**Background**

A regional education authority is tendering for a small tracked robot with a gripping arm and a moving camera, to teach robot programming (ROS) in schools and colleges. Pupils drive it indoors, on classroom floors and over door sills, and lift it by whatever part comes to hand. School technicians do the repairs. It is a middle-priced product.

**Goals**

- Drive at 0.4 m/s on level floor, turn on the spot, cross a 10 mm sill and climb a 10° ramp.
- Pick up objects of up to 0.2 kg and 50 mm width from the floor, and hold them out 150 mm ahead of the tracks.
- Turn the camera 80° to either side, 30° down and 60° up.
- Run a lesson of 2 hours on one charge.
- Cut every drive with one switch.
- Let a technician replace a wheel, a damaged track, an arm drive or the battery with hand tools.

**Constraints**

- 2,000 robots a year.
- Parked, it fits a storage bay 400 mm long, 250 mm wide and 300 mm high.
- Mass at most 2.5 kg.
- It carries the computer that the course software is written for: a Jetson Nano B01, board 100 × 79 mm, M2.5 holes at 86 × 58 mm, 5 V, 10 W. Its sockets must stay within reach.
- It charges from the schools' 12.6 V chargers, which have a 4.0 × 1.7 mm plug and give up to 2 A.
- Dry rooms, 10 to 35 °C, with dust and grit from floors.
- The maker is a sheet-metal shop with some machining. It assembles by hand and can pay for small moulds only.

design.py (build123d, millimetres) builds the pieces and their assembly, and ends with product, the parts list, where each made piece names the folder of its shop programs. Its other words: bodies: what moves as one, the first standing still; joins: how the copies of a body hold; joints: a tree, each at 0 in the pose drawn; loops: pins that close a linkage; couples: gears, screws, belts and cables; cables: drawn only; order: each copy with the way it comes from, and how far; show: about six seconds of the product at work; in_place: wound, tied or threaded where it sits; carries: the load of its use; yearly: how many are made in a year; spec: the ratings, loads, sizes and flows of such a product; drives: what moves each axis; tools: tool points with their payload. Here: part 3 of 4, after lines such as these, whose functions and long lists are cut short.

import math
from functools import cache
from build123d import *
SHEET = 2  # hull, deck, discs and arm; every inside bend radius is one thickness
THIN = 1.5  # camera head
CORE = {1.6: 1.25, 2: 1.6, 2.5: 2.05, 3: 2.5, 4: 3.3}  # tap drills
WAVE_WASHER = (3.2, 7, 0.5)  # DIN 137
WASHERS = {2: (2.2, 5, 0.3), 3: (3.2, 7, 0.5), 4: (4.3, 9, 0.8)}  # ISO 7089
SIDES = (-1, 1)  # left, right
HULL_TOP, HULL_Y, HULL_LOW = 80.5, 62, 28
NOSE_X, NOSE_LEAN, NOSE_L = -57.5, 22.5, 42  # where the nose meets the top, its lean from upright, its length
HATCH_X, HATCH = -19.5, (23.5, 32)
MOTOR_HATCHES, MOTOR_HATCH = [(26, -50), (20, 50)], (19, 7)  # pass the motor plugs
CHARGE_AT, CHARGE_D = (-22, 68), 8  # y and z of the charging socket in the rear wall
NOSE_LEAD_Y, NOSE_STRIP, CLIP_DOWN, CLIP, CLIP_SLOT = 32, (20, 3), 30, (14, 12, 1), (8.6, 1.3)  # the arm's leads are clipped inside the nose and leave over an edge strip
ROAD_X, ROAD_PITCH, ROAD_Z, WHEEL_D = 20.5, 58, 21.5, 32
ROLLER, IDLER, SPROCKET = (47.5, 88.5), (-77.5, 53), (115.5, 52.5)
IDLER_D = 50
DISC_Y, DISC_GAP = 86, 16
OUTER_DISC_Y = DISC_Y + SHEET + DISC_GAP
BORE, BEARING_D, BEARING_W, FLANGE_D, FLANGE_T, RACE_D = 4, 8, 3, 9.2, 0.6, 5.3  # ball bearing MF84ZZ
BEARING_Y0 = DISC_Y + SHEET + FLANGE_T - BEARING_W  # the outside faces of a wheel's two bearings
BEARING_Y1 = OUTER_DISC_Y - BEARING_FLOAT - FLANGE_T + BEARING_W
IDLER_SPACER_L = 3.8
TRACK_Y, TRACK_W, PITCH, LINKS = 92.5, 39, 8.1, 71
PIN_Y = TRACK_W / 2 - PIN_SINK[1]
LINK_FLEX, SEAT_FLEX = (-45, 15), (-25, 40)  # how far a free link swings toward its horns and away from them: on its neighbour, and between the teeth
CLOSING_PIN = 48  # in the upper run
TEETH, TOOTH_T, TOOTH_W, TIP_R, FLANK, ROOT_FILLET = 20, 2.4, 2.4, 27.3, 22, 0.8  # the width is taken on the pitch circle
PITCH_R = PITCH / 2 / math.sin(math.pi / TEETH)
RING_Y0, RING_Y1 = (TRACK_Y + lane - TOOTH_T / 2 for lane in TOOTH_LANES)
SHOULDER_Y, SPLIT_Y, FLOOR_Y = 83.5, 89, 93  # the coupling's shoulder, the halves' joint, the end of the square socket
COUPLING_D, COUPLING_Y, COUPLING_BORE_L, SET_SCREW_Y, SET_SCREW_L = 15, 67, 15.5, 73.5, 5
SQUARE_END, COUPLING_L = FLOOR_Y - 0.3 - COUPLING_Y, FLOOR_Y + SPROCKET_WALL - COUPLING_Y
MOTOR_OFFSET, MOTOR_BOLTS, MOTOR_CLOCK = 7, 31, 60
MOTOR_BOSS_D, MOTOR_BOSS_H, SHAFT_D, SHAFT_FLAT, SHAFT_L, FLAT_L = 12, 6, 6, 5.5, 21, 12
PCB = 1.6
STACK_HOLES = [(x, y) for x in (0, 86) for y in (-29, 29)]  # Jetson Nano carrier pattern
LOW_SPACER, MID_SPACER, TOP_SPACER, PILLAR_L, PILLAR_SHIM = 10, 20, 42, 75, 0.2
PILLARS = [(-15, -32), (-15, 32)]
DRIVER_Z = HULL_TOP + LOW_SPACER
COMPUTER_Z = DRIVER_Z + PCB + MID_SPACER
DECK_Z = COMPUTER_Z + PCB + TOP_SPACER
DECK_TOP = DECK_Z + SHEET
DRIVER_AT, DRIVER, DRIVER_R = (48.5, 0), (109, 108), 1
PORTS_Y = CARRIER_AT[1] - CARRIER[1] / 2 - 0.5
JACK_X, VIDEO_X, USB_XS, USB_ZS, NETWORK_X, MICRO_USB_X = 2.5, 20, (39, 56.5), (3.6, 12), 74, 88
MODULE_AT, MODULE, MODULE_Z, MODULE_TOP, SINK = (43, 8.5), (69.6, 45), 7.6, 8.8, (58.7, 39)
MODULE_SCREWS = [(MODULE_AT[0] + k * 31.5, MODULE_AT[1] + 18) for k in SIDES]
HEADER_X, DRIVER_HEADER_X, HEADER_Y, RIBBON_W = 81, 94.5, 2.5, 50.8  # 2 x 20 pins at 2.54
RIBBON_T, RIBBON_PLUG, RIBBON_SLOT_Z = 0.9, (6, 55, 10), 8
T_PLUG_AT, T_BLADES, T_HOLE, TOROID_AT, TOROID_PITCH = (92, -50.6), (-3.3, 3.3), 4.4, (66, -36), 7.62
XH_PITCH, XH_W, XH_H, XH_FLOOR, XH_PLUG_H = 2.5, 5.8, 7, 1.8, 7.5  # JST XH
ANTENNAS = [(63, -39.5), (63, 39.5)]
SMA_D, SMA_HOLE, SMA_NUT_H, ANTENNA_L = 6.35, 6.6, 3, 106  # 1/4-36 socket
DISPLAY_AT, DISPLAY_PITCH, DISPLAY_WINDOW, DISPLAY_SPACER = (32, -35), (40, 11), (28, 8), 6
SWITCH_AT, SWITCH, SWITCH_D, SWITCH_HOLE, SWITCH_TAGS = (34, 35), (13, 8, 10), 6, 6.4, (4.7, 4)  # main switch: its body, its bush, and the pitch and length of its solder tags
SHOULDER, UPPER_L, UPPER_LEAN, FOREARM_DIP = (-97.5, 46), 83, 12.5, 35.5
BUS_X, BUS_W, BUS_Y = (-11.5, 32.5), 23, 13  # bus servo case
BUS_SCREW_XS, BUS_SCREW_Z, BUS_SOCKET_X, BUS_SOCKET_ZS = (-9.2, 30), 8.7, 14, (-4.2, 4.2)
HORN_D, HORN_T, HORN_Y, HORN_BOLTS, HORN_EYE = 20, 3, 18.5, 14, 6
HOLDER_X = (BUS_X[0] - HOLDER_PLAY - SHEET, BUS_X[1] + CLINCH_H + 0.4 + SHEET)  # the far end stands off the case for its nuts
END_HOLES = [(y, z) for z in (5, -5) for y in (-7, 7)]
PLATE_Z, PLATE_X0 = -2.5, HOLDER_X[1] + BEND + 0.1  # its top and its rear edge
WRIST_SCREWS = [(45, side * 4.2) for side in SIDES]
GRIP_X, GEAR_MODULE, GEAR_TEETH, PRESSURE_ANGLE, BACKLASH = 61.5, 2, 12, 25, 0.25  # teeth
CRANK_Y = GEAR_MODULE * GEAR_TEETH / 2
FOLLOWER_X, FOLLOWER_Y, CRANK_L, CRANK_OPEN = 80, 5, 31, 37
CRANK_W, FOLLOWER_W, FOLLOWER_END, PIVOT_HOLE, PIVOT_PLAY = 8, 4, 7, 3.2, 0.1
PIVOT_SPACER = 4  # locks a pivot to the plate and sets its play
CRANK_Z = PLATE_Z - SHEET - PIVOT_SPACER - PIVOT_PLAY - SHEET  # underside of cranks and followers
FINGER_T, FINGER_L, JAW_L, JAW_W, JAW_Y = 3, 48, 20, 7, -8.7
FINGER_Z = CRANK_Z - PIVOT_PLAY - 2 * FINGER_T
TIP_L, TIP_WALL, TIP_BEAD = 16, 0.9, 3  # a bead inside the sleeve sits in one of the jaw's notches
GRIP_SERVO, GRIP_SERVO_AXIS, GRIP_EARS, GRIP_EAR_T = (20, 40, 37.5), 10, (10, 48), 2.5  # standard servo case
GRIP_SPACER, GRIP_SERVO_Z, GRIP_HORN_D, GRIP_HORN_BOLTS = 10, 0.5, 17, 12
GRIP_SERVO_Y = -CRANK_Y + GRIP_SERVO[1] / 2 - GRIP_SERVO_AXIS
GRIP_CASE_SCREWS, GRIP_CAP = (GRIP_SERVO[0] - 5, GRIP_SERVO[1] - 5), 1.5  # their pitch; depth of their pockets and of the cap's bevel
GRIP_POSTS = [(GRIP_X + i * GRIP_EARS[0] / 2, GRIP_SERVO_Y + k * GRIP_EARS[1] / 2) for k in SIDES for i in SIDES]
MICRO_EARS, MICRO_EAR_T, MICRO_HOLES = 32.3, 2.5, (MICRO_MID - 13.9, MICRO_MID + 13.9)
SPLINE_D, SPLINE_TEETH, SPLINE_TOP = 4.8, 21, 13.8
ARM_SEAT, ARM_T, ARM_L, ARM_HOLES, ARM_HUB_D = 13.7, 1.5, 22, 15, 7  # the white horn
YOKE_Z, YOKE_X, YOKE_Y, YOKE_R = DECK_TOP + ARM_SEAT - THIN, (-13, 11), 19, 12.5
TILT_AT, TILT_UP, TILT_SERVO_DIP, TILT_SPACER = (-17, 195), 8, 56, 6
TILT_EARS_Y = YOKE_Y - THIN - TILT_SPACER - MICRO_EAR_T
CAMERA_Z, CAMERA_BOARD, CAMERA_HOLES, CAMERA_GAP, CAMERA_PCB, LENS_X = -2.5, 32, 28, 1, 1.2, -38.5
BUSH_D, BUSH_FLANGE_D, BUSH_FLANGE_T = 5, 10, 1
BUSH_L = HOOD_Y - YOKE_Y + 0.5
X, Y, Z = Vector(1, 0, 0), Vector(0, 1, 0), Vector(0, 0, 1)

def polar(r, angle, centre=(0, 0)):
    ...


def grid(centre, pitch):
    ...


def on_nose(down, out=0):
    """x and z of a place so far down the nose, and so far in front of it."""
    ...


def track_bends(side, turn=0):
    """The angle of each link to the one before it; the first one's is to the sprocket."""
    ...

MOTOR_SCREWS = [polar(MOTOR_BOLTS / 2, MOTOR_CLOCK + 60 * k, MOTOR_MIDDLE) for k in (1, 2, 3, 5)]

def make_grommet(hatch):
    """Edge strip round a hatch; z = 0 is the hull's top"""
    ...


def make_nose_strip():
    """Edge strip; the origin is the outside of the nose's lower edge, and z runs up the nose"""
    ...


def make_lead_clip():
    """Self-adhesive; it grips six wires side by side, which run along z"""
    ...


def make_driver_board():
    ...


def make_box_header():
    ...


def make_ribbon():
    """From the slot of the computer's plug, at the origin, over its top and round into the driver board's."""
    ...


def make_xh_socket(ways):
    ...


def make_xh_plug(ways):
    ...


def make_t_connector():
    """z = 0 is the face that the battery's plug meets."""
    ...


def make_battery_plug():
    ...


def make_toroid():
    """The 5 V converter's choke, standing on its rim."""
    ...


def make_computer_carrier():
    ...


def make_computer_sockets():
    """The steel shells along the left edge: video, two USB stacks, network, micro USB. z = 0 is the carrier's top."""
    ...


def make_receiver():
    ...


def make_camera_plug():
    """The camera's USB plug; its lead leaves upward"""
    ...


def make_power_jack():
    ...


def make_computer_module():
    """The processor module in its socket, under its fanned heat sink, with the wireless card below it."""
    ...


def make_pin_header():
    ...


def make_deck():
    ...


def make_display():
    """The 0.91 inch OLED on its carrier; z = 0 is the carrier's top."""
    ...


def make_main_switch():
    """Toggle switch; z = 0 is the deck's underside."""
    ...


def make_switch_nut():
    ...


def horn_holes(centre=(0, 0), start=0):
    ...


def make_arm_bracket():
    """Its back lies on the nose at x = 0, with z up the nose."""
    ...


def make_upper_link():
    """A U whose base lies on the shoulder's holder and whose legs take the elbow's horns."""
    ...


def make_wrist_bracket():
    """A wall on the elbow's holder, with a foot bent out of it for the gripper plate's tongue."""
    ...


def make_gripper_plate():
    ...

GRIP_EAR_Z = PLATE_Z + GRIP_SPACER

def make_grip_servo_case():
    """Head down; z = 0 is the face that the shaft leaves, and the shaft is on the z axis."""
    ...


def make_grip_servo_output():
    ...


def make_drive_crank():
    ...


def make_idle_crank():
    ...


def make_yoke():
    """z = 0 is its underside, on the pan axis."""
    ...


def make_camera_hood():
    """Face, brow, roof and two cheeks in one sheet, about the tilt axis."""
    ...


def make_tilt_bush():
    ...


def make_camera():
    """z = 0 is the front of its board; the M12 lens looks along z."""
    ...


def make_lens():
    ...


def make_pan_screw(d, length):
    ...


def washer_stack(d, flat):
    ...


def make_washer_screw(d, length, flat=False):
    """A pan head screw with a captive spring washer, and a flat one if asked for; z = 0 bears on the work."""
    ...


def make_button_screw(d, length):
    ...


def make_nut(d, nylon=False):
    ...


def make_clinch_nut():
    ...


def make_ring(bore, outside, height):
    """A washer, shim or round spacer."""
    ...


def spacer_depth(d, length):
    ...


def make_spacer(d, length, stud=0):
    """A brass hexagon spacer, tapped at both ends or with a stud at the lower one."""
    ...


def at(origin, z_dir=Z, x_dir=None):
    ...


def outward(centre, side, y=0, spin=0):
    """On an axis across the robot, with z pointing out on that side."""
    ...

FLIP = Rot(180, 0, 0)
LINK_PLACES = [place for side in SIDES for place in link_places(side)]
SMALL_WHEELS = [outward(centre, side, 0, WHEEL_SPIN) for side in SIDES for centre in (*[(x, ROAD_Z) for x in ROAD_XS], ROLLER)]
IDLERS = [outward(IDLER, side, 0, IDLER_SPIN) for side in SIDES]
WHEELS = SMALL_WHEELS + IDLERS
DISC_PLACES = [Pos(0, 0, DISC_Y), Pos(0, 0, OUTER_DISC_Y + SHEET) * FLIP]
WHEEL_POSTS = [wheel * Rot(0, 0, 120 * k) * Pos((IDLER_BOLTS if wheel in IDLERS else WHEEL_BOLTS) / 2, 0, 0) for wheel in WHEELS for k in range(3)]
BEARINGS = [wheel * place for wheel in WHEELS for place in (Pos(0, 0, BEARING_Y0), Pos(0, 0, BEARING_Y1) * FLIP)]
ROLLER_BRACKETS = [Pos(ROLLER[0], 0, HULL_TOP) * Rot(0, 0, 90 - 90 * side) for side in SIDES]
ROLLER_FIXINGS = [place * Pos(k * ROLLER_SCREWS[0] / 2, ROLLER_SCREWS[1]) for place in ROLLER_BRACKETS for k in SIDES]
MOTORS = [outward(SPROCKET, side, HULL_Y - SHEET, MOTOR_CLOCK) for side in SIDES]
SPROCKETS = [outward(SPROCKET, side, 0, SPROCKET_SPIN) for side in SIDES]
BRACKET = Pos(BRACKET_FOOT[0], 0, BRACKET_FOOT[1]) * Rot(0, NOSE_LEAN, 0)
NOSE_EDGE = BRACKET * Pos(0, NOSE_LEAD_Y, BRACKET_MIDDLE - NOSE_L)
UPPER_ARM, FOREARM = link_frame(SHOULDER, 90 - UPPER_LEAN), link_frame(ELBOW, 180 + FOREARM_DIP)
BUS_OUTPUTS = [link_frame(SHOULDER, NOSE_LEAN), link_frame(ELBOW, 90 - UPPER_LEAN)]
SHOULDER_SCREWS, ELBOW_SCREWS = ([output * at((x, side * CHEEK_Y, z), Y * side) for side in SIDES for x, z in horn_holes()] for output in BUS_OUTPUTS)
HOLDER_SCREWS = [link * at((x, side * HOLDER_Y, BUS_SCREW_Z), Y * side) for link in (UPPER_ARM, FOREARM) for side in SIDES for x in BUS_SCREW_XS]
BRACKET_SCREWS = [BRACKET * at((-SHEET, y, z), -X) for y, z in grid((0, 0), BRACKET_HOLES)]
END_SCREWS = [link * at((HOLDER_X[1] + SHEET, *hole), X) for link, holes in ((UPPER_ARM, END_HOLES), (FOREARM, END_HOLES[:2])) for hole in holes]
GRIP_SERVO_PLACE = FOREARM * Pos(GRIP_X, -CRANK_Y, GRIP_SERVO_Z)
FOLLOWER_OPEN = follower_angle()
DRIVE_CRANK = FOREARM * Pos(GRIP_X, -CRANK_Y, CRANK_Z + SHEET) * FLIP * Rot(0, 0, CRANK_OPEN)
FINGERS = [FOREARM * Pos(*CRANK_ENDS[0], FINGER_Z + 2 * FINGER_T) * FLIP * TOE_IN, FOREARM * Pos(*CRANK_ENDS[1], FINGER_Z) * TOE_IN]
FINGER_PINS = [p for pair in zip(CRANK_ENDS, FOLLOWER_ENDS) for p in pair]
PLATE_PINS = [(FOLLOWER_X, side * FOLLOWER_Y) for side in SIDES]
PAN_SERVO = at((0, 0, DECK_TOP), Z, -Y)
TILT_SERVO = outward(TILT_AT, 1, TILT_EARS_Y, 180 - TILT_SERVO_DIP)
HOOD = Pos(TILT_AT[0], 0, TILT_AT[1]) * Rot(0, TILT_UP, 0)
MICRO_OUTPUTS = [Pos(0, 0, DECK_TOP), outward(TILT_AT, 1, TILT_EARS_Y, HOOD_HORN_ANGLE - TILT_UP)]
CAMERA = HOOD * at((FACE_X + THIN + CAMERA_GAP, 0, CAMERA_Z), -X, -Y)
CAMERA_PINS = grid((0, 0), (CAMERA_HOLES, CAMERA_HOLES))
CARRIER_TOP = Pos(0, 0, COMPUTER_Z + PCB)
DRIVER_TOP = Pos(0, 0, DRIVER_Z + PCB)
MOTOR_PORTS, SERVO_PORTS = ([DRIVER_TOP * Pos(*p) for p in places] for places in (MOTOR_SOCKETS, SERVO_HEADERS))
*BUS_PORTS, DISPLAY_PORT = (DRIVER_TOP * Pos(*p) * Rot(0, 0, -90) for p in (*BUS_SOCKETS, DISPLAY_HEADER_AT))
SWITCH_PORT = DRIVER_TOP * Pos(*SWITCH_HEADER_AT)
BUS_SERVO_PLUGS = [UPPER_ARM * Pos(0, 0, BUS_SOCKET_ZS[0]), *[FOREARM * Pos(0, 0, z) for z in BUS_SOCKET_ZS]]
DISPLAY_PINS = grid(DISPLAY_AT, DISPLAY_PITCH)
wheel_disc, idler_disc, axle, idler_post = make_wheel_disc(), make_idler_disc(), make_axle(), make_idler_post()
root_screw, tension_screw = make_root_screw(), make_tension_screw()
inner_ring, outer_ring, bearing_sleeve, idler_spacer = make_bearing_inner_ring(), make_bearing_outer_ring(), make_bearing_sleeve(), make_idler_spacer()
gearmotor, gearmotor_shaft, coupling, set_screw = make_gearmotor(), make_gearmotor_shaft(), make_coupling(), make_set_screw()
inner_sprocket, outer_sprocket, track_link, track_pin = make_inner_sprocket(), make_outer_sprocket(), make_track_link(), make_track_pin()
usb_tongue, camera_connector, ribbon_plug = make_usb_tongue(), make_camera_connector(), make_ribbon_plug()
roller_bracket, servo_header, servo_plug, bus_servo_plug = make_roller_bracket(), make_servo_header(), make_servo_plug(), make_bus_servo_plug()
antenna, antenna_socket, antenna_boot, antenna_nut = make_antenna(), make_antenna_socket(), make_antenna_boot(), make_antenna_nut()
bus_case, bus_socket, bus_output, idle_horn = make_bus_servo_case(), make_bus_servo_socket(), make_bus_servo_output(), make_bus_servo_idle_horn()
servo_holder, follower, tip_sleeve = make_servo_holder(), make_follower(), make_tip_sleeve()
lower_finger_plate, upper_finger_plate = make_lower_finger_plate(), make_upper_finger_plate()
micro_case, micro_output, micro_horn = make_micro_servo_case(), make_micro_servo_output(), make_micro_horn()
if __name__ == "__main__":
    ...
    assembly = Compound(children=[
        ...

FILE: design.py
        *[Pos(*p, HULL_TOP) * make_grommet(MOTOR_HATCH) for p in MOTOR_HATCHES],  # Motor lead grommet
        NOSE_EDGE * make_nose_strip(),  # Nose strip-1
        NOSE_EDGE * Pos(SHEET, 0, NOSE_L - CLIP_DOWN) * make_lead_clip(),  # Lead clip-1
        *[place * roller_bracket for place in ROLLER_BRACKETS],  # Roller bracket
        *[place * Pos(0, 0, SHEET) * make_clinch_nut() for place in ROLLER_FIXINGS],  # Roller bracket nut
        *[place * Pos(0, 0, -SHEET) * FLIP * make_pan_screw(3, 6) for place in ROLLER_FIXINGS],  # Roller bracket screw

        *[wheel * Pos(0, 0, HULL_Y) * axle for wheel in SMALL_WHEELS],  # Axle
        *[wheel * Pos(0, 0, HULL_Y) * idler_post for wheel in IDLERS],  # Idler post
        *[wheel * Pos(0, 0, HULL_Y - SHEET) * FLIP * root_screw for wheel in SMALL_WHEELS],  # Root screw
        *[wheel * Pos(0, 0, HULL_Y - SHEET) * FLIP * tension_screw for wheel in IDLERS],  # Tension screw
        *[wheel * place * wheel_disc for wheel in SMALL_WHEELS for place in DISC_PLACES],  # Wheel disc
        *[wheel * place * idler_disc for wheel in IDLERS for place in DISC_PLACES],  # Idler disc
        *[post * Pos(0, 0, DISC_Y + SHEET) * make_spacer(3, DISC_GAP) for post in WHEEL_POSTS],  # Wheel spacer
        *[post * Pos(0, 0, DISC_Y) * FLIP * make_washer_screw(3, 8) for post in WHEEL_POSTS],  # Inner wheel screw
        *[post * Pos(0, 0, OUTER_DISC_Y + SHEET) * make_washer_screw(3, 8) for post in WHEEL_POSTS],  # Outer wheel screw
        *[place * inner_ring for place in BEARINGS],  # Bearing inner ring
        *[place * outer_ring for place in BEARINGS],  # Bearing outer ring
        *[wheel * Pos(0, 0, BEARING_Y0 + BEARING_W) * bearing_sleeve for wheel in WHEELS],  # Bearing sleeve
        *[wheel * Pos(0, 0, BEARING_Y1) * make_ring(*WASHERS[2]) for wheel in SMALL_WHEELS],  # Axle washer
        *[wheel * Pos(0, 0, BEARING_Y1 + WASHERS[2][2]) * make_pan_screw(2, 6) for wheel in SMALL_WHEELS],  # Axle screw
        *[wheel * Pos(0, 0, BEARING_Y1 + IDLER_SPACER_L) * FLIP * idler_spacer for wheel in IDLERS],  # Idler spacer
        *[wheel * Pos(0, 0, BEARING_Y1 + IDLER_SPACER_L) * make_pan_screw(4, 35) for wheel in IDLERS],  # Idler screw

        *[place * gearmotor for place in MOTORS],  # Gearmotor
        *[place * Pos(0, 0, HULL_Y - SHEET) * gearmotor_shaft for place in SPROCKETS],  # Gearmotor shaft
        *[outward(p, side, HULL_Y) * make_washer_screw(3, 6, True) for side in SIDES for p in MOTOR_SCREWS],  # Motor screw
        *[place * Pos(0, 0, COUPLING_Y) * coupling for place in SPROCKETS],  # Coupling

        *[place * at((SHAFT_FLAT - SHAFT_D / 2 + SET_SCREW_L, 0, SET_SCREW_Y), X) * set_screw for place in SPROCKETS],  # Set screw
        *[place * Pos(0, 0, RING_Y0) * inner_sprocket for place in SPROCKETS],  # Inner sprocket
        *[place * Pos(0, 0, SPLIT_Y) * outer_sprocket for place in SPROCKETS],  # Outer sprocket
        *[place * Pos(0, 0, COUPLING_Y + COUPLING_L) * make_ring(*WASHERS[4]) for place in SPROCKETS],  # Sprocket washer
        *[place * Pos(0, 0, COUPLING_Y + COUPLING_L + WASHERS[4][2]) * make_pan_screw(4, 10) for place in SPROCKETS],  # Sprocket screw
        *[place * track_link for place in LINK_PLACES],  # Track link
        *[place * Pos(0, PIN_Y, 0) * Rot(-90, 0, 0) * track_pin for place in LINK_PLACES],  # Track pin

        *[Pos(*p, HULL_TOP) * make_ring(3, 6, PILLAR_SHIM) for p in PILLARS],  # Pillar shim
        *[Pos(*p, HULL_TOP + PILLAR_SHIM) * make_spacer(3, PILLAR_L) for p in PILLARS],  # Pillar
        *[Pos(*p, HULL_TOP - SHEET) * FLIP * make_pan_screw(3, 8) for p in PILLARS],  # Pillar screw
        *[Pos(*p, HULL_TOP) * make_spacer(2.5, LOW_SPACER) for p in STACK_HOLES],  # Low spacer
        *[Pos(*p, HULL_TOP - SHEET) * FLIP * make_pan_screw(2.5, 6) for p in STACK_HOLES],  # Low spacer screw
        Pos(0, 0, DRIVER_Z) * make_driver_board(),  # Driver board-1
        DRIVER_TOP * Pos(DRIVER_HEADER_X, HEADER_Y) * make_box_header(),  # Box header-1
        DRIVER_TOP * Pos(*TOROID_AT) * make_toroid(),  # Toroid-1
        DRIVER_TOP * Pos(*T_PLUG_AT, 6.5) * make_t_connector(),  # T connector-1
        DRIVER_TOP * Pos(*T_PLUG_AT, 6.5) * make_battery_plug(),  # Battery plug-1
        *[place * make_xh_socket(6) for place in MOTOR_PORTS],  # Motor socket
        *[place * make_xh_plug(6) for place in MOTOR_PORTS],  # Motor plug
        *[place * make_xh_socket(3) for place in BUS_PORTS],  # Bus socket
        *[place * make_xh_plug(3) for place in BUS_PORTS],  # Bus plug
        DISPLAY_PORT * make_xh_socket(4),  # Display header-1
        DISPLAY_PORT * make_xh_plug(4),  # Display plug-1
        SWITCH_PORT * make_xh_socket(2),  # Switch header-1
        SWITCH_PORT * make_xh_plug(2),  # Switch plug-1
        *[place * servo_header for place in SERVO_PORTS],  # Servo header
        *[place * servo_plug for place in SERVO_PORTS],  # Servo plug
        *[DRIVER_TOP * Pos(*p) * make_spacer(2.5, MID_SPACER, 6) for p in STACK_HOLES],  # Middle spacer
        Pos(0, 0, COMPUTER_Z) * make_computer_carrier(),  # Computer carrier-1
        CARRIER_TOP * make_computer_module(),  # Computer module-1
        *[CARRIER_TOP * Pos(*p, MODULE_TOP) * make_pan_screw(2, 4) for p in MODULE_SCREWS],  # Module screw
        CARRIER_TOP * make_computer_sockets(),  # Computer sockets-1
        *[CARRIER_TOP * Pos(x, PORTS_Y, z) * usb_tongue for x in USB_XS for z in USB_ZS],  # USB tongue
        CARRIER_TOP * Pos(JACK_X, PORTS_Y) * make_power_jack(),  # Power jack-1
        *[CARRIER_TOP * Pos(2, y) * camera_connector for y in (-9, 14)],  # Camera connector
        CARRIER_TOP * Pos(HEADER_X, HEADER_Y) * make_pin_header(),  # Pin header-1
        CARRIER_TOP * Pos(USB_XS[1], PORTS_Y, USB_ZS[1]) * make_receiver(),  # Receiver-1
        CARRIER_TOP * Pos(USB_XS[0], PORTS_Y, USB_ZS[1]) * make_camera_plug(),  # Camera plug-1
        *[board * Pos(x, HEADER_Y, 2.5) * ribbon_plug for board, x in ((DRIVER_TOP, DRIVER_HEADER_X), (CARRIER_TOP, HEADER_X))],  # Ribbon plug
        CARRIER_TOP * Pos(HEADER_X, HEADER_Y, 2.5 + RIBBON_SLOT_Z) * make_ribbon(),  # Ribbon-1
        *[CARRIER_TOP * Pos(*p) * make_spacer(2.5, TOP_SPACER, 6) for p in STACK_HOLES[:2]],  # Top spacer
        *[CARRIER_TOP * Pos(*p) * make_pan_screw(2.5, 6) for p in STACK_HOLES[2:]],  # Computer screw

        Pos(0, 0, DECK_Z) * make_deck(),  # Deck-1
        *[Pos(*p, DECK_TOP) * make_button_screw(3, 8) for p in PILLARS],  # Front deck screw
        *[Pos(*p, DECK_TOP) * make_button_screw(2.5, 6) for p in STACK_HOLES[:2]],  # Rear deck screw
        Pos(*DISPLAY_AT, DECK_Z - DISPLAY_SPACER) * make_display(),  # Display-1
        *[Pos(*p, DECK_Z - DISPLAY_SPACER) * make_spacer(2, DISPLAY_SPACER) for p in DISPLAY_PINS],  # Display spacer
        *[Pos(*p, DECK_TOP) * make_pan_screw(2, 5) for p in DISPLAY_PINS],  # Upper display screw
        *[Pos(*p, DECK_Z - DISPLAY_SPACER - PCB) * FLIP * make_pan_screw(2, 4) for p in DISPLAY_PINS],  # Lower display screw
        Pos(*SWITCH_AT, DECK_Z) * make_main_switch(),  # Main switch-1
        Pos(*SWITCH_AT, DECK_TOP) * make_switch_nut(),  # Switch nut-1
        *[Pos(*p, DECK_Z) * antenna_socket for p in ANTENNAS],  # Antenna socket
        *[Pos(*p, DECK_Z - 2.2) * antenna_boot for p in ANTENNAS],  # Antenna boot
        *[Pos(*p, DECK_TOP) * antenna_nut for p in ANTENNAS],  # Antenna nut
        *[Pos(*p, DECK_TOP + SMA_NUT_H) * antenna for p in ANTENNAS],  # Antenna

        *[place * micro_case for place in (PAN_SERVO, TILT_SERVO)],  # Micro servo case
        *[place * micro_output for place in MICRO_OUTPUTS],  # Micro servo output
        *[place * micro_horn for place in MICRO_OUTPUTS],  # Micro horn
        *[place * Pos(0, 0, ARM_SEAT + ARM_T) * make_pan_screw(2, 5) for place in MICRO_OUTPUTS],  # Spline screw
        *[place * Pos(k * ARM_HOLES / 2, 0, ARM_SEAT + ARM_T) * make_pan_screw(1.6, 3) for place in MICRO_OUTPUTS for k in SIDES],  # Micro horn screw
        *[PAN_SERVO * Pos(x, 0, MICRO_EAR_T) * make_pan_screw(2, 8) for x in MICRO_HOLES],  # Pan servo screw
        *[PAN_SERVO * Pos(x, 0, -SHEET) * FLIP * Rot(0, 0, 30) * make_nut(2) for x in MICRO_HOLES],  # Pan servo nut
        Pos(0, 0, YOKE_Z) * make_yoke(),  # Yoke-1
        *[TILT_SERVO * Pos(x, 0, MICRO_EAR_T) * make_spacer(2, TILT_SPACER) for x in MICRO_HOLES],  # Tilt servo spacer
        *[TILT_SERVO * Pos(x, 0, YOKE_Y - TILT_EARS_Y) * make_pan_screw(2, 4) for x in MICRO_HOLES],  # Tilt cheek screw
        *[TILT_SERVO * Pos(x, 0, 0) * FLIP * make_pan_screw(2, 5) for x in MICRO_HOLES],  # Tilt servo screw
        HOOD * make_camera_hood(),  # Camera hood-1
        outward(TILT_AT, -1, YOKE_Y + BUSH_L + BUSH_FLANGE_T) * FLIP * make_tilt_bush(),  # Tilt bush-1
        outward(TILT_AT, -1, YOKE_Y + BUSH_L + BUSH_FLANGE_T) * make_pan_screw(2.5, 10),  # Tilt bush screw-1
        outward(TILT_AT, -1, YOKE_Y - THIN) * FLIP * make_nut(2.5),  # Tilt bush nut-1
        CAMERA * make_camera(),  # Camera-1
        CAMERA * make_lens(),  # Lens-1
        *[CAMERA * Pos(*p) * make_ring(2.2, 4, CAMERA_GAP) for p in CAMERA_PINS],  # Camera spacer
        *[CAMERA * Pos(*p, CAMERA_GAP + THIN) * make_pan_screw(2, 6) for p in CAMERA_PINS],  # Camera screw
        *[CAMERA * Pos(*p, -CAMERA_PCB) * FLIP * make_nut(2) for p in CAMERA_PINS],  # Camera nut

        BRACKET * make_arm_bracket(),  # Arm bracket-1
        *[place * make_pan_screw(3, 8) for place in BRACKET_SCREWS],  # Bracket screw
        *[place * Pos(0, 0, -2 * SHEET) * FLIP * make_nut(3) for place in BRACKET_SCREWS],  # Bracket nut
        *[link * bus_case for link in (UPPER_ARM, FOREARM)],  # Bus servo case
        *[link * bus_socket for link in (UPPER_ARM, FOREARM)],  # Bus servo socket
        *[place * bus_servo_plug for place in BUS_SERVO_PLUGS],  # Bus servo plug
        *[place * bus_output for place in BUS_OUTPUTS],  # Bus servo output
        *[place * idle_horn for place in BUS_OUTPUTS],  # Bus servo idle horn
        *[place * make_pan_screw(2, 5) for place in SHOULDER_SCREWS],  # Horn screw
        *[place * make_washer_screw(2, 6) for place in ELBOW_SCREWS],  # Elbow horn screw
        *[link * servo_holder for link in (UPPER_ARM, FOREARM)],  # Servo holder
        *[place * make_pan_screw(2, 6) for place in HOLDER_SCREWS],  # Holder screw
        UPPER_ARM * make_upper_link(),  # Upper link-1
        *[link * at((HOLDER_X[1] - SHEET, *hole), -X) * make_clinch_nut() for link in (UPPER_ARM, FOREARM) for hole in END_HOLES],  # Holder nut
        *[place * make_ring(*WAVE_WASHER) for place in END_SCREWS],  # End washer
        *[place * Pos(0, 0, WAVE_WASHER[2]) * make_pan_screw(3, 6) for place in END_SCREWS],  # End screw

        FOREARM * make_wrist_bracket(),  # Wrist bracket-1
        FOREARM * Pos(0, 0, PLATE_Z - SHEET) * make_gripper_plate(),  # Gripper plate-1
        *[FOREARM * Pos(*p, PLATE_Z) * make_washer_screw(3, 8) for p in WRIST_SCREWS],  # Wrist screw
        *[FOREARM * Pos(*p, PLATE_Z - 2 * SHEET) * FLIP * make_clinch_nut() for p in WRIST_SCREWS],  # Wrist nut
        *[FOREARM * Pos(*p, PLATE_Z) * Rot(0, 0, 30) * make_spacer(3, GRIP_SPACER) for p in GRIP_POSTS],  # Grip servo spacer
        *[FOREARM * Pos(*p, PLATE_Z - SHEET) * FLIP * make_button_screw(3, 6) for p in GRIP_POSTS],  # Grip spacer screw
        *[FOREARM * Pos(*p, GRIP_EAR_Z + GRIP_EAR_T) * make_washer_screw(3, 8) for p in GRIP_POSTS],  # Grip servo screw
        GRIP_SERVO_PLACE * make_grip_servo_case(),  # Grip servo case-1
        *[FOREARM * Pos(*p, GRIP_SERVO_Z + GRIP_SERVO[2] - GRIP_CAP) * make_pan_screw(2, 25) for p in grid((GRIP_X, GRIP_SERVO_Y), GRIP_CASE_SCREWS)],  # Grip case screw
        GRIP_SERVO_PLACE * Rot(0, 0, -CRANK_OPEN) * make_grip_servo_output(),  # Grip servo output-1
        DRIVE_CRANK * make_drive_crank(),  # Drive crank-1
        *[DRIVE_CRANK * Pos(*polar(GRIP_HORN_BOLTS / 2, 45 + 90 * k), SHEET) * make_pan_screw(2, 5) for k in range(4)],  # Crank screw
        FOREARM * Pos(GRIP_X, CRANK_Y, CRANK_Z) * Rot(0, 0, CRANK_OPEN) * make_idle_crank(),  # Idle crank-1
        FOREARM * Pos(GRIP_X, CRANK_Y, PLATE_Z) * make_pan_screw(3, 14),  # Crank pivot-1
        FOREARM * Pos(GRIP_X, CRANK_Y, CRANK_Z - PIVOT_PLAY) * FLIP * make_nut(3, True),  # Crank lock nut-1
        *[FOREARM * Pos(*p, PLATE_Z - SHEET) * FLIP * make_spacer(3, PIVOT_SPACER) for p in (*PLATE_PINS, (GRIP_X, CRANK_Y))],  # Pivot nut
        *[FOREARM * Pos(*p, CRANK_Z) * Rot(0, 0, side * FOLLOWER_OPEN) * follower for side, p in zip(SIDES, PLATE_PINS)],  # Follower
        *[FOREARM * Pos(*p, CRANK_Z - PIVOT_PLAY) * FLIP * make_pan_screw(3, 14) for p in PLATE_PINS],  # Follower pivot
        *[FOREARM * Pos(*p, PLATE_Z) * make_nut(3, True) for p in PLATE_PINS],  # Follower lock nut
        *[finger * Pos(0, 0, z) * lower_finger_plate for finger, z in zip(FINGERS, (FINGER_T, 0))],  # Lower finger plate
        *[finger * Pos(0, 0, z) * upper_finger_plate for finger, z in zip(FINGERS, (0, FINGER_T))],  # Upper finger plate
        *[FOREARM * Pos(*p, FINGER_Z) * FLIP * make_pan_screw(3, 14) for p in FINGER_PINS],  # Finger pivot
        *[FOREARM * Pos(*p, CRANK_Z + SHEET + PIVOT_PLAY) * make_nut(3, True) for p in FINGER_PINS],  # Finger lock nut
        *[finger * at((FINGER_L - TIP_L, JAW_Y, FINGER_T), X, Y) * tip_sleeve for finger in FINGERS],  # Tip sleeve
    ])


# ---------------------------------------------------------------- the product

WHITE, BLACK, ANODISED, GREY = "#dde1da paint", "#26262a paint", "#26262a anodised aluminium", "#5a5f6b plastic"
ALLOY, HARD_ALLOY = "aluminium 5052-H32", "aluminium 6061-T6"  # for bending and blanking; for flat links and bar
SIDE_NAMES = ("left", "right")
WHEEL_NAMES = [f"{side} {wheel}" for side in SIDE_NAMES for wheel in ("road wheel 1", "road wheel 2", "road wheel 3", "roller")] + [f"{side} idler" for side in SIDE_NAMES]
GEARMOTOR = "gear motor 37 mm, 12 V, 56:1, 205 rpm, 0.3 N m, Hall encoder"
BUS_SERVO = "serial bus servo 7.4 V, 1.5 N m, 2 A at stall, 300 deg, two horns"
GRIP_BUS_SERVO = "serial bus servo 7.4 V, 0.6 N m, 0.9 A at stall, standard case, round horn"
MICRO_SERVO = "hobby servo micro 13 g, metal gears, 0.18 N m"
COMPUTER = "single-board computer Jetson Nano 4 GB B01, 5 V 10 W, with wireless card"
BEARING = "flanged ball bearing MF84ZZ 4 x 8 x 3"
USB_CAMERA = "USB camera module 2 MP, 32 x 32, M12 lens"
PIGTAIL = "RP-SMA bulkhead socket with coaxial lead"


def xyz(place, x=0, y=0, z=0):
    return [round(v, 3) for v in (place * Pos(x, y, z)).position]


def way(place, x=0, y=0, z=1):
    return [round(v, 5) for v in (place * Pos(x, y, z)).position - place.position]


def copies(name, count, group=0):
    """The names of the group-th lot of so many copies."""
    return [f"{name}-{group * count + k + 1}" for k in range(count)]


def made(name, material, finish, **more):
    return {name: {"folder": name.lower().replace(" ", "_"), "material": material, "finish": finish, **more}}


def bought(name, what, material, finish, grams, threads=(), **more):
    return {name: {"bought": what, "material": material, "finish": finish, "grams": grams, **({"threads": list(threads)} if threads else {}), **more}}


def standard(finish="chrome", **names):
    return {name.replace("_", " "): {"bought": what, "finish": finish} for name, what in names.items()}


def thread(d, start, end, male=False, pitch=None):
    return {"male": male, "d": d, "pitch": pitch or round(d - CORE[d], 2), "from": list(start), "to": list(end)}


def brass_spacer(name, d, length, stud=0, finish="brass"):
    depth = spacer_depth(d, length)
    threads = [thread(d, (0, 0, length), (0, 0, length - depth)), thread(d, (0, 0, 0), (0, 0, -stud if stud else depth), bool(stud))]
    return bought(name, f"hexagon standoff M{d} x {length}{f' + {stud}' * bool(stud)}, brass", "brass", finish, round(length * (0.11 if d > 2 else 0.05), 1), threads)


def washer_screw(name, d, length, flat=False):
    what = f"pan head screw M{d} x {length}, cross recess, with captive spring {'and flat washers' if flat else 'washer'}"
    grams = round(make_washer_screw(d, length, flat).volume * 7.85 / 1000, 1)
    return bought(name, what, "steel", "chrome", grams, [thread(d, (0, 0, 0), (0, 0, washer_stack(d, flat) - length), True)])


def horn_threads(side):
    return [thread(2, (x, side * HORN_Y, z), (x, side * (HORN_Y - HORN_T), z)) for x, z in horn_holes()]


def hinge(name, on, moves, place, axis, span=None, **more):
    return {"name": name, "type": "hinge", "on": on, "moves": moves, "at": place, "axis": axis, **({"range": span} if span else {}), **more}


def put(names, direction=None, travel=20):
    names = [names] if isinstance(names, str) else names
    return {"put": names, "from": list(direction), "travel": travel} if direction else {"put": names}


def group(name, steps, direction, travel):
    return [{"group": name, "steps": steps}, put(f"@{name}", direction, travel)]


def wheel_discs(k):
    return copies("Wheel disc", 2, k) if k < len(SMALL_WHEELS) else copies("Idler disc", 2, k - len(SMALL_WHEELS))


def wheel_body(k):
    return wheel_discs(k) + [c for name, count in (("Wheel spacer", 3), ("Inner wheel screw", 3), ("Outer wheel screw", 3), ("Bearing outer ring", 2)) for c in copies(name, count, k)]


def wheel_steps(k):
    out, back = way(WHEELS[k]), way(WHEELS[k], z=-1)
    bearing = lambda i: [f"Bearing {ring} ring-{2 * k + i}" for ring in ("inner", "outer")]
    inner = [put(wheel_discs(k)[0]), put(bearing(1), out, 6), put(copies("Wheel spacer", 3, k), out, 10), put(copies("Inner wheel screw", 3, k), back, 10)]
    outer = [put(wheel_discs(k)[1]), put(bearing(2), back, 6)]
    return [*group(f"{WHEEL_NAMES[k]} inside", inner, out, 40), put(f"Bearing sleeve-{k + 1}", out, 25),
            *group(f"{WHEEL_NAMES[k]} outside", outer, out, 20), put(copies("Outer wheel screw", 3, k), out, 12)]


def track_steps(k):
    """A track is pinned link by link on the bench, wrapped round the slackened idler and closed in its upper run."""
    chain, start = list(zip(copies("Track link", LINKS, k), copies("Track pin", LINKS, k), LINK_PLACES[k * LINKS:])), SIDES[k] * CLOSING_PIN
    (first, closing_pin, _), *links, (last, last_pin, end) = chain[start:] + chain[:start]
    pinned = lambda pin: put(pin, way(SPROCKETS[k]), 45)
    bench = [put(first), *[step for link, pin, place in links for step in (put(link, way(place), 12), pinned(pin))],
             {"put": [last], "turn": {"at": xyz(end), "axis": way(end, 0, 1, 0), "angle": 30}, "path": [way(end, 2, 0, 0), way(end, z=-11), way(end, 0, 50, 0)]}, pinned(last_pin)]
    return [{"group": f"track {k + 1}", "steps": bench}, {"put": [f"@track {k + 1}"], "in_place": "wound"}, pinned(closing_pin)]


def axle_steps(k):
    out, back, n = way(SPROCKETS[k]), way(SPROCKETS[k], z=-1), k + 1
    return [*group(f"roller bracket {n}", [put(f"Roller bracket-{n}"), put(copies("Roller bracket nut", 2, k), ABOVE)], ABOVE, 20), put(copies("Roller bracket screw", 2, k), BELOW),
            # The screws are only held from inside; a socket on each axle and on the idler post does the tightening from outside.
            {"put": [*copies("Root screw", 4, k)[:3], f"Tension screw-{n}"], "path": [[10 * v for v in back], [-40, 0, -60]]}, put(copies("Root screw", 4, k)[3], back, 10),
            put([*copies("Axle", 4, k), f"Idler post-{n}"], out, 10)]


def side_steps(k):
    out, n = way(SPROCKETS[k]), k + 1
    wheels = [*range(4 * k, 4 * k + 4), len(SMALL_WHEELS) + k]
    return [put([f"Gearmotor-{n}", f"Gearmotor shaft-{n}"], BELOW, 60), put(copies("Motor screw", len(MOTOR_SCREWS), k), out, 10),
            put(f"Coupling-{n}", out, 20), put(f"Set screw-{n}", way(SPROCKETS[k], 1, 0, 0), 6),
            put(f"Inner sprocket-{n}", out, 25), put(f"Outer sprocket-{n}", out, 10), put(f"Sprocket washer-{n}", out, 15), put(f"Sprocket screw-{n}", out, 25),
            *[step for w in wheels for step in wheel_steps(w)],
            put(copies("Axle washer", 4, k), out, 5), put(copies("Axle screw", 4, k), out, 10), put(f"Idler spacer-{n}", out, 5), put(f"Idler screw-{n}", out, 40),
            *track_steps(k)]


def holder_steps(k, link, plugs):
    return [put([f"Bus servo {part}-{k + 1}" for part in ("case", "socket", "output", "idle horn")]),
            *group(f"holder {k + 1}", [put(f"Servo holder-{k + 1}"), put(copies("Holder nut", 4, k), way(link, -1, 0, 0), 6)], way(link), 35),
            put(copies("Holder screw", 2, 2 * k), way(link, 0, -1, 0), 10), put(copies("Holder screw", 2, 2 * k + 1), way(link, 0, 1, 0), 10),
            put(plugs, way(link, 0, 1, 0), 10)]


def track_joints(k):
    side, links = SIDES[k], TRACK_BODIES[k]
    spans = [sorted(side * flex for flex in SEAT_FLEX), *[sorted(round(side * flex - bend) for flex in LINK_FLEX) for bend in track_bends(side)[1:]]]
    return [hinge(link, before, link, xyz(place), LEFT, span, limp=True)
            for link, before, place, span in zip(links, [f"{SIDE_NAMES[k]} sprocket", *links], LINK_PLACES[k * LINKS:], spans)]


def driven(k, turn):
    bends = {link: round((now - drawn + 180) % 360 - 180, 3) for link, now, drawn in zip(TRACK_BODIES[k], track_bends(SIDES[k], turn), track_bends(SIDES[k]))}
    wheels = {name: round(turn * 2 * PITCH_R / (IDLER_D if "idler" in name else WHEEL_D), 1) for name in WHEEL_NAMES if name.startswith(SIDE_NAMES[k])}
    return {f"{SIDE_NAMES[k]} track": turn, **bends, **wheels}


def drive(left, right, seconds):
    return [{"move": {**driven(0, left[0] + (left[1] - left[0]) * n / DRIVE_STEPS), **driven(1, right[0] + (right[1] - right[0]) * n / DRIVE_STEPS)},
             "seconds": seconds / DRIVE_STEPS, "steady": True} for n in range(1, DRIVE_STEPS + 1)]


RUN, DRIVE_STEPS = 4 * 360 / TEETH, 24
TRACK_BODIES = [[f"{side} link {n + 1}" for n in range(LINKS)] for side in SIDE_NAMES]


FRAMES = {"hull": Location(), "yoke": Location(), "upper arm": UPPER_ARM, "forearm": FOREARM, "camera": HOOD}


def lead(d, colours, *points):
    """Wires side by side. A point is a body, a place and a direction in its coordinates, and the step from wire to wire."""
    def wire(k):
        return [[body, xyz(FRAMES[body], *(Vector(place) + Vector(*step) * k)), way(FRAMES[body], *Vector(onward).normalized())] for body, place, onward, *step in points]
    return [{"d": d, "finish": f"{colour} plastic", "through": wire(k - (len(colours) - 1) / 2)} for k, colour in enumerate(colours)]


def motor_lead(side, hatch, socket):
    """Pin 1 to pin 1; the two motors face opposite ways, but their sockets face the same way."""
    (x, z), (dx, dz) = polar(15 - MOTOR_OFFSET, MOTOR_CLOCK, SPROCKET), polar(1, MOTOR_CLOCK)
    row, edge = (XH_PITCH, 0, 0), side * (DRIVER[1] / 2 + 1.5)
    return lead(1.2, ["black"] * 6, ("hull", (x, side * 7.5, z), (dx, 0, dz), (side * 2 * dz, 0, -side * 2 * dx)), ("hull", (114, side * 17, 74), (-1, side, 0.2), (side, 1, 0)),
                ("hull", (88, side * 42, 74), (-1, side * 0.3, 0), (0, 1.3, 0)), ("hull", (48, side * 48, 68), -X, (0, 1.3, 0)),
                ("hull", (hatch[0], hatch[1] + side * 1.5, HULL_TOP - 1), Z, row), ("hull", (hatch[0] + 1, edge, DRIVER_Z), (0, side * 0.3, 1), row),
                ("hull", (socket[0] - 1, (edge + socket[1]) / 2 + side, PLUG_TOP + 5), -Y * side, row), ("hull", (*socket, PLUG_TOP), -Z, row))


def bus_end(link, z, way_out):
    """At a bus servo's plug the lead turns along the case, inside the next link's leg."""
    points = [(link, (BUS_SOCKET_X, BUS_Y + 0.6, z), Y * way_out, (0, 0, 2)), (link, (BUS_SOCKET_X + 4, BUS_Y + 4.5, z), X * way_out, (0, 0, 2))]
    return points[::way_out]


def arm_way(side):
    """Three of the six wires that run side by side from the hull's top, through the clip and over the edge strip, to a loop round the shoulder's axis."""
    shift, row = side * 3 * WIRE_PITCH / 2, (0, WIRE_PITCH, 0)
    y, inside = NOSE_LEAD_Y + shift, -SHEET - CLIP[2] - CLIP_SLOT[1] / 2
    nose = lambda down, out, onward: ("hull", (on_nose(down, out)[0], y, on_nose(down, out)[1]), way(BRACKET, *onward), row)
    return [("hull", (HATCH_X, shift, HULL_TOP - 1), -Z, row), ("hull", (-38, 20 + shift, 67), (-1, 0.8, 0), (1, 1, 0)),
            *[nose(down, inside, -Z) for down in (CLIP_DOWN - CLIP[1] / 2, NOSE_L)], nose(NOSE_L + 5, 1, -X),
            ("hull", (SHOULDER[0] + 6, y, SHOULDER[1] - 13), -X, row), ("upper arm", (2, -y, -10), X, (0, -WIRE_PITCH, 0)),
            ("upper arm", (22, 2 - y, 2), (1, 0.2, 0.8), (0, -WIRE_PITCH, 0))]


def servo_end(header):
    return [("hull", (*header, COMPUTER_Z + 8), -Z, (0, 2, 0)), ("hull", (*header, DRIVER_Z + PCB + 11.5), -Z, (0, 2.54, 0))]


PLUG_TOP, WIRE_PITCH = DRIVER_Z + PCB + XH_FLOOR + XH_PLUG_H, 1.4
RED, BUS_WIRES = "#a01c30", ["black"] * 3
SERVO_WIRES = ["#d89a2c", "#b8352a", "#5a3220"]  # pulse, 5 V and ground, on a servo header's pins 3, 2 and 1
DISPLAY_WIRES = ["black", RED, RED, RED]  # ground, 3.3 V, data and clock, on the display header's pins 4 to 1
ABOVE, BELOW, LEFT, RIGHT = (0, 0, 1), (0, 0, -1), (0, -1, 0), (0, 1, 0)
TOP, UNDER, AHEAD = way(FOREARM), way(FOREARM, z=-1), way(FOREARM, 1, 0, 0)
COMPUTER_PARTS = ["Computer carrier-1", "Computer module-1", "Computer sockets-1", *copies("USB tongue", 4), "Power jack-1", *copies("Camera connector", 2), "Pin header-1"]
BOARD_SOCKETS = [*copies("Motor socket", 2), *copies("Servo header", 2), *copies("Bus socket", 2), "Display header-1", "Switch header-1"]
BOARD_PLUGS = [*copies("Motor plug", 2), *copies("Servo plug", 2), *copies("Bus plug", 2), "Display plug-1", "Switch plug-1"]
SHOULDER_PLUGS, ELBOW_PLUGS = ["Bus servo plug-1"], ["Bus servo plug-2", "Bus servo plug-3"]
CLINCHED = [("Roller bracket nut", "Roller bracket", 2, 2), ("Holder nut", "Servo holder", 4, 2), ("Wrist nut", "Wrist bracket", 2, 1)]

GRIPPER_STEPS = [
    put("Gripper plate-1"), put(copies("Grip servo spacer", 4), TOP), put(copies("Grip spacer screw", 4), UNDER),
    put("Crank pivot-1", TOP), put("Pivot nut-3", UNDER), put("Idle crank-1", UNDER), put("Crank lock nut-1", UNDER),
    put(["Grip servo case-1", "Grip servo output-1", *copies("Grip case screw", 4)], TOP), put(copies("Grip servo screw", 4), TOP, 40), put("Drive crank-1", UNDER), put(copies("Crank screw", 4), UNDER),
    *[step for n in (1, 2) for step in group(f"follower {n}", [put(f"Follower pivot-{n}"), put(f"Follower-{n}", TOP), put(f"Pivot nut-{n}", TOP)], UNDER, 20)],
    put(copies("Follower lock nut", 2), TOP, 10),
    *[step for k in (0, 1) for step in group(f"finger {k + 1}", [put(f"Upper finger plate-{k + 1}"), put(f"Lower finger plate-{k + 1}", UNDER),
                                                                  put(copies("Finger pivot", 2, k), UNDER), put(f"Tip sleeve-{k + 1}", AHEAD)], UNDER, 20)],
    put(copies("Finger lock nut", 4), TOP, 10)]

product = {
    "name": "Tracked ROS robot with arm and pan-tilt camera",
    "yearly": 2000,
    "pieces": {
        **{key: value for name in ("Hull", "Roller bracket", "Wheel disc", "Idler disc", "Arm bracket", "Servo holder", "Upper link") for key, value in made(name, ALLOY, WHITE).items()},
        **made("Deck", HARD_ALLOY, WHITE), **made("Yoke", ALLOY, BLACK), **made("Camera hood", ALLOY, BLACK),
        **made("Wrist bracket", ALLOY, ANODISED),
        **{key: value for name in ("Gripper plate", "Drive crank", "Idle crank", "Follower", "Lower finger plate", "Upper finger plate") for key, value in made(name, HARD_ALLOY, ANODISED).items()},
        **made("Battery tray", ALLOY, "aluminium"), **made("Battery pad", "foam", "black rubber"),
        **made("Axle", HARD_ALLOY, WHITE), **made("Idler post", HARD_ALLOY, WHITE), **made("Coupling", HARD_ALLOY, "aluminium"), **made("Bearing sleeve", "brass C360", "brass"),
        **made("Idler spacer", HARD_ALLOY, WHITE), **made("Tilt bush", "acetal (POM)", "white plastic"),
        **made("Inner sprocket", "ABS", GREY), **made("Outer sprocket", "ABS", GREY),
        **made("Track link", "acetal (POM)", "#202024 plastic"), **made("Track pin", "cold-heading steel C10C", "blackened steel"),
        **made("Tip sleeve", "silicone", "black plastic"), **made("Driver board", "FR4", "black plastic"),

        **standard(Tray_nut="ISO10511 M3", Roller_bracket_screw="ISO7045 M3x6", Roller_bracket_nut="CLINCH M3",
                   Root_screw="ISO4017 M4x8", Axle_washer="ISO7089 M2", Axle_screw="ISO7045 M2x6", Idler_screw="ISO7045 M4x35",
                   Sprocket_washer="ISO7089 M4", Sprocket_screw="ISO7045 M4x10",
                   Pillar_screw="ISO7045 M3x8", Low_spacer_screw="ISO7045 M2.5x6", Computer_screw="ISO7045 M2.5x6",
                   Front_deck_screw="ISO7380 M3x8", Rear_deck_screw="ISO7380 M2.5x6", Upper_display_screw="ISO7045 M2x5", Lower_display_screw="ISO7045 M2x4",
                   Spline_screw="ISO7045 M2x5", Micro_horn_screw="ISO7045 M1.6x3", Pan_servo_screw="ISO7045 M2x8", Pan_servo_nut="ISO4032 M2",
                   Tilt_servo_screw="ISO7045 M2x5", Tilt_cheek_screw="ISO7045 M2x4",
                   Tilt_bush_screw="ISO7045 M2.5x10", Tilt_bush_nut="ISO4032 M2.5", Camera_screw="ISO7045 M2x6", Camera_nut="ISO4032 M2",
                   Bracket_screw="ISO7045 M3x8", Bracket_nut="ISO4032 M3", Horn_screw="ISO7045 M2x5",
                   End_screw="ISO7045 M3x6", End_washer="DIN137 M3", Holder_nut="CLINCH M3", Wrist_nut="CLINCH M3",
                   Grip_spacer_screw="ISO7380 M3x6", Crank_screw="ISO7045 M2x5", Crank_pivot="ISO7045 M3x14",
                   Follower_pivot="ISO7045 M3x14", Finger_pivot="ISO7045 M3x14", Crank_lock_nut="ISO10511 M3", Follower_lock_nut="ISO10511 M3", Finger_lock_nut="ISO10511 M3"),
        **standard("blackened steel", Set_screw="ISO4026 M4x5", Holder_screw="ISO7045 M2x6"),
        **washer_screw("Inner wheel screw", 3, 8), **washer_screw("Outer wheel screw", 3, 8), **washer_screw("Motor screw", 3, 6, True), **washer_screw("Tray screw", 3, 10),
        **washer_screw("Elbow horn screw", 2, 6), **washer_screw("Wrist screw", 3, 8), **washer_screw("Grip servo screw", 3, 8),
        **bought("Tension screw", "pan head screw M4 x 8 with serrated collar, DIN 967", "steel", "chrome", 1.9, [thread(4, (0, 0, 0), (0, 0, -8), True)]),
        **brass_spacer("Wheel spacer", 3, DISC_GAP), **brass_spacer("Pillar", 3, PILLAR_L), **brass_spacer("Grip servo spacer", 3, GRIP_SPACER),
        **brass_spacer("Low spacer", 2.5, LOW_SPACER), **brass_spacer("Middle spacer", 2.5, MID_SPACER, 6), **brass_spacer("Top spacer", 2.5, TOP_SPACER, 6),
        **brass_spacer("Display spacer", 2, DISPLAY_SPACER), **brass_spacer("Tilt servo spacer", 2, TILT_SPACER), **brass_spacer("Pivot nut", 3, PIVOT_SPACER, finish="chrome"),
        **bought("Pillar shim", "shim ring 3 x 6 x 0.2, steel, DIN 988", "steel", "steel", 0.03),
        **bought("Camera spacer", "round spacer M2 x 1, bore 2.2, outside 4, nylon", "pa6", "black plastic", 0.01),
        **bought("Bearing inner ring", BEARING, "bearing steel", "steel", 0.2), **bought("Bearing outer ring", BEARING, "bearing steel", "steel", 0.45),

        **bought("Gearmotor", GEARMOTOR, "steel", "zinc steel", 150, [thread(3, (*p, 0), (*p, -3.5)) for p in (polar(MOTOR_BOLTS / 2, 60 * k, (-MOTOR_OFFSET, 0)) for k in range(6))]),
        **bought("Gearmotor shaft", GEARMOTOR, "steel", "steel", 6),
        **bought("Bus servo case", BUS_SERVO, "pa6, glass-filled", "#2c2c31 plastic", 44,
                 [thread(2, (x, side * BUS_Y, BUS_SCREW_Z), (x, side * (BUS_Y - 6), BUS_SCREW_Z)) for side in SIDES for x in BUS_SCREW_XS]),
        **bought("Bus servo socket", BUS_SERVO, "pa6", "white plastic", 0.4),
        **bought("Bus servo output", BUS_SERVO, "aluminium", "aluminium", 5, horn_threads(-1)),
        **bought("Bus servo idle horn", BUS_SERVO, "pom", "black plastic", 1.4, horn_threads(1)),
        **bought("Grip servo case", GRIP_BUS_SERVO, "pa6, glass-filled", "#2c2c31 plastic", 43.2),
        **bought("Grip case screw", GRIP_BUS_SERVO, "steel", "chrome", 0.7),
        **bought("Grip servo output", GRIP_BUS_SERVO, "aluminium", "aluminium", 3,
                 [thread(2, (*p, CRANK_Z + SHEET - GRIP_SERVO_Z), (*p, CRANK_Z + SHEET - GRIP_SERVO_Z + HORN_T)) for p in (polar(GRIP_HORN_BOLTS / 2, 45 + 90 * k) for k in range(4))]),
        **bought("Micro servo case", MICRO_SERVO, "pa6, glass-filled", "black plastic", 12.7),
        **bought("Micro servo output", MICRO_SERVO, "brass", "brass", 0.7, [thread(2, (0, 0, SPLINE_TOP), (0, 0, SPLINE_TOP - 4.2))]),
        **bought("Micro horn", "servo horn with two arms, 21-tooth spline", "pom", "white plastic", 0.4),

        **bought("Battery", "lithium-ion battery pack 3S2P 18650, 12.6 V, 4.4 Ah, with protection board, thermistor and a resettable fuse in its charging lead that holds 2 A at 50 deg C", "lithium cells", "#2456a8 plastic", 290),
        **bought("Charge socket", "DC socket 4.0 x 1.7, panel, M8 x 0.75, 2 A", "pbt, brass", "black plastic", 2, [thread(CHARGE_D, (0, 0, 0), (0, 0, 4.5), True, 0.75)]),
        **bought("Charge nut", "panel nut M8 x 0.75", "brass", "chrome", 0.6, [thread(CHARGE_D, (0, 0, 0), (0, 0, 2), pitch=0.75)]),
        **bought("Battery lead grommet", "grommet strip for 2 mm sheet, 77 long", "rubber", "black rubber", 0.5),
        **bought("Motor lead grommet", "grommet strip for 2 mm sheet, 49 long", "rubber", "black rubber", 0.3),
        **bought("Nose strip", "self-adhesive edge strip for 2 mm sheet, 20 long", "rubber", "black rubber", 0.2),
        **bought("Lead clip", "self-adhesive flat cable clip 14 x 12", "pa6", "white plastic", 0.3),
        **bought("Battery plug", "T plug, female, 30 A", "pa6", "#8c2620 plastic", 2.5),
        **bought("T connector", "T connector, male, board mount, 30 A", "pa6", "#8c2620 plastic", 2),
        **bought("Toroid", "toroidal inductor 33 uH 5 A", "iron powder, copper", "copper", 6),
        **bought("Motor socket", "JST XH header, 6-way, 3 A", "pa6", "white plastic", 0.6), **bought("Motor plug", "JST XH plug, 6-way, 3 A", "pa6", "white plastic", 0.5),
        **bought("Bus socket", "JST XH header, 3-way, 3 A", "pa6", "white plastic", 0.3), **bought("Bus plug", "JST XH plug, 3-way, 3 A", "pa6", "white plastic", 0.3),
        **bought("Display header", "JST XH header, 4-way, 3 A", "pa6", "white plastic", 0.4), **bought("Display plug", "JST XH plug, 4-way, 3 A", "pa6", "white plastic", 0.4),
        **bought("Switch header", "JST XH header, 2-way, 3 A", "pa6", "white plastic", 0.2), **bought("Switch plug", "JST XH plug, 2-way, 3 A", "pa6", "white plastic", 0.2),
        **bought("Bus servo plug", "keyed plug, 3-way, 2 mm, 3 A", "pa6", "white plastic", 0.1),
        **bought("Servo header", "pin header 1 x 3, 2.54 mm", "pbt, brass", "#d8c02c plastic", 0.2), **bought("Servo plug", "servo plug, 3-way, 2.54 mm", "pbt, brass", "black plastic", 0.3),
        **bought("Box header", "box header 2 x 20, 2.54 mm, 3 A a contact", "pbt", "black plastic", 5),
        **bought("Ribbon plug", "IDC socket 2 x 20, 2.54 mm, 2 A a contact", "pbt", "black plastic", 4),
        **bought("Ribbon", "ribbon cable 40-way, 1.27 mm, 26 AWG, 2 A a wire", "copper wire in pvc", "#85878c plastic", 6),
        **bought("Computer carrier", COMPUTER, "FR4", "#2a3328 plastic", 32),
        **bought("Computer module", COMPUTER, "aluminium", "#17181a paint", 78, [thread(2, (*p, MODULE_TOP), (*p, MODULE_TOP - 5)) for p in MODULE_SCREWS]),
        **bought("Computer sockets", COMPUTER, "steel", "steel", 22), **bought("USB tongue", COMPUTER, "pbt", "#2f6fd0 plastic", 0.2),
        **bought("Power jack", COMPUTER, "pbt", "black plastic", 1.5), **bought("Camera connector", COMPUTER, "pbt", "black plastic", 0.6),
        **bought("Pin header", COMPUTER, "pbt", "black plastic", 2.5), **bought("Module screw", COMPUTER, "steel", "chrome", 0.2, [thread(2, (0, 0, 0), (0, 0, -4), True)]),
        **bought("Receiver", "USB gamepad receiver 2.4 GHz", "abs", "black plastic", 2.5),
        **bought("Camera plug", "USB A plug, angled", "pvc", "black plastic", 2),
        **bought("Display", "OLED display module 0.91 inch, I2C, 3.3 V", "FR4", "#20242e plastic", 5),
        **bought("Main switch", "toggle switch, on-off, M6 x 0.75 bush, 3 A", "pbt, brass", "chrome", 4, [thread(SWITCH_D, (0, 0, 0), (0, 0, 8), True, 0.75)]),
        **bought("Switch nut", "panel nut M6 x 0.75", "brass", "chrome", 0.5, [thread(SWITCH_D, (0, 0, 0), (0, 0, 2), pitch=0.75)]),
        **bought("Camera", USB_CAMERA, "FR4, abs", "black plastic", 9), **bought("Lens", USB_CAMERA, "glass", "#35545c plastic", 0.3),
        **bought("Antenna", "rod antenna 2.4 and 5 GHz, RP-SMA", "tpe", "#222326 plastic", 8, [thread(SMA_D, (0, 0, 0), (0, 0, 7), pitch=0.706)]),
        **bought("Antenna socket", PIGTAIL, "brass", "brass", 2.5, [thread(SMA_D, (0, 0, 0), (0, 0, 11), True, 0.706)]),
        **bought("Antenna boot", PIGTAIL, "polyolefin", "black plastic", 0.3),
        **bought("Antenna nut", "panel nut 1/4-36 with washer", "brass", "brass", 0.7, [thread(SMA_D, (0, 0, 0), (0, 0, SMA_NUT_H), pitch=0.706)]),
    },
    "bodies": {
        "hull": ["Hull-1"],
        **{link: [f"Track link-{n + 1}", f"Track pin-{n + 1}"] for n, link in enumerate(TRACK_BODIES[0] + TRACK_BODIES[1])},
        **{f"{side} sprocket": [f"{name}-{k + 1}" for name in ("Gearmotor shaft", "Coupling", "Set screw", "Inner sprocket", "Outer sprocket", "Sprocket washer", "Sprocket screw")] for k, side in enumerate(SIDE_NAMES)},
        **{name: wheel_body(k) for k, name in enumerate(WHEEL_NAMES)},
        "upper arm": ["Bus servo case-1", "Bus servo socket-1", *SHOULDER_PLUGS, "Servo holder-1", *copies("Holder screw", 4), "Upper link-1",
                      *copies("Holder nut", 4), *copies("End washer", 4), *copies("End screw", 4), "Bus servo output-2", "Bus servo idle horn-2", *copies("Elbow horn screw", 8)],
        "forearm": ["Bus servo case-2", "Bus servo socket-2", *ELBOW_PLUGS, "Servo holder-2", *copies("Holder screw", 4, 1), "Wrist bracket-1", "Gripper plate-1",
                    *copies("Holder nut", 4, 1), *copies("End washer", 2, 2), *copies("End screw", 2, 2), *copies("Wrist nut", 2), *copies("Wrist screw", 2),
                    *copies("Grip servo spacer", 4), *copies("Grip spacer screw", 4), *copies("Grip servo screw", 4), "Grip servo case-1", *copies("Grip case screw", 4),
                    "Crank pivot-1", "Crank lock nut-1", *copies("Pivot nut", 3), *copies("Follower pivot", 2), *copies("Follower lock nut", 2)],
        "drive crank": ["Grip servo output-1", "Drive crank-1", *copies("Crank screw", 4)],
        "idle crank": ["Idle crank-1"],
        **{f"{side} follower": [f"Follower-{k + 1}"] for k, side in enumerate(SIDE_NAMES[::-1])},
        **{f"{side} finger": [f"Lower finger plate-{k + 1}", f"Upper finger plate-{k + 1}", *copies("Finger pivot", 2, k), *copies("Finger lock nut", 2, k), f"Tip sleeve-{k + 1}"] for k, side in enumerate(SIDE_NAMES[::-1])},
        "yoke": ["Micro servo output-1", "Micro horn-1", "Spline screw-1", *copies("Micro horn screw", 2), "Yoke-1", "Micro servo case-2",
                 *copies("Tilt servo spacer", 2), *copies("Tilt servo screw", 2), *copies("Tilt cheek screw", 2), "Tilt bush-1", "Tilt bush screw-1", "Tilt bush nut-1"],
        "camera": ["Micro servo output-2", "Micro horn-2", "Spline screw-2", *copies("Micro horn screw", 2, 1), "Camera hood-1", "Camera-1", "Lens-1",
                   *copies("Camera spacer", 4), *copies("Camera screw", 4), *copies("Camera nut", 4)],
    },
    "joins": [
        *[[ring, plate, "glue"] for k in range(len(WHEELS)) for ring, plate in zip(copies("Bearing outer ring", 2, k), wheel_discs(k))],
        *[[f"Track pin-{k + 1}", f"Track link-{k + 1}", "press"] for k in range(2 * LINKS)],
        *[[f"Tip sleeve-{n}", f"{which} finger plate-{n}", "snap"] for n in (1, 2) for which in ("Lower", "Upper")],
        *[[nut, f"{sheet}-{k + 1}", "press"] for name, sheet, count, sheets in CLINCHED for k in range(sheets) for nut in copies(name, count, k)],
        ["Battery pad-1", "Battery-1", "glue"], ["Nose strip-1", "Hull-1", "glue"], ["Lead clip-1", "Hull-1", "glue"],
        ["Lens-1", "Camera-1", "glue"],
        *[[part, "Driver board-1", "solder"] for part in ("Box header-1", "Toroid-1", "T connector-1", *BOARD_SOCKETS)],
        ["Battery plug-1", "T connector-1", "press"], ["Ribbon plug-1", "Box header-1", "press"], ["Ribbon plug-2", "Pin header-1", "press"],
        ["Ribbon-1", "Ribbon plug-1", "crimp"], ["Ribbon-1", "Ribbon plug-2", "crimp"],
        ["Receiver-1", "USB tongue-4", "press"], ["Camera plug-1", "USB tongue-2", "press"], *[[tongue, "Computer sockets-1", "press"] for tongue in copies("USB tongue", 4)],
        *[[part, "Computer carrier-1", "solder"] for part in COMPUTER_PARTS[1:] if "tongue" not in part],
        *[[plug, socket, "press"] for plug, socket in zip(BOARD_PLUGS, BOARD_SOCKETS)],
        *[[plug, f"Bus servo socket-{k + 1}", "press"] for k, plugs in enumerate((SHOULDER_PLUGS, ELBOW_PLUGS)) for plug in plugs],
    ],
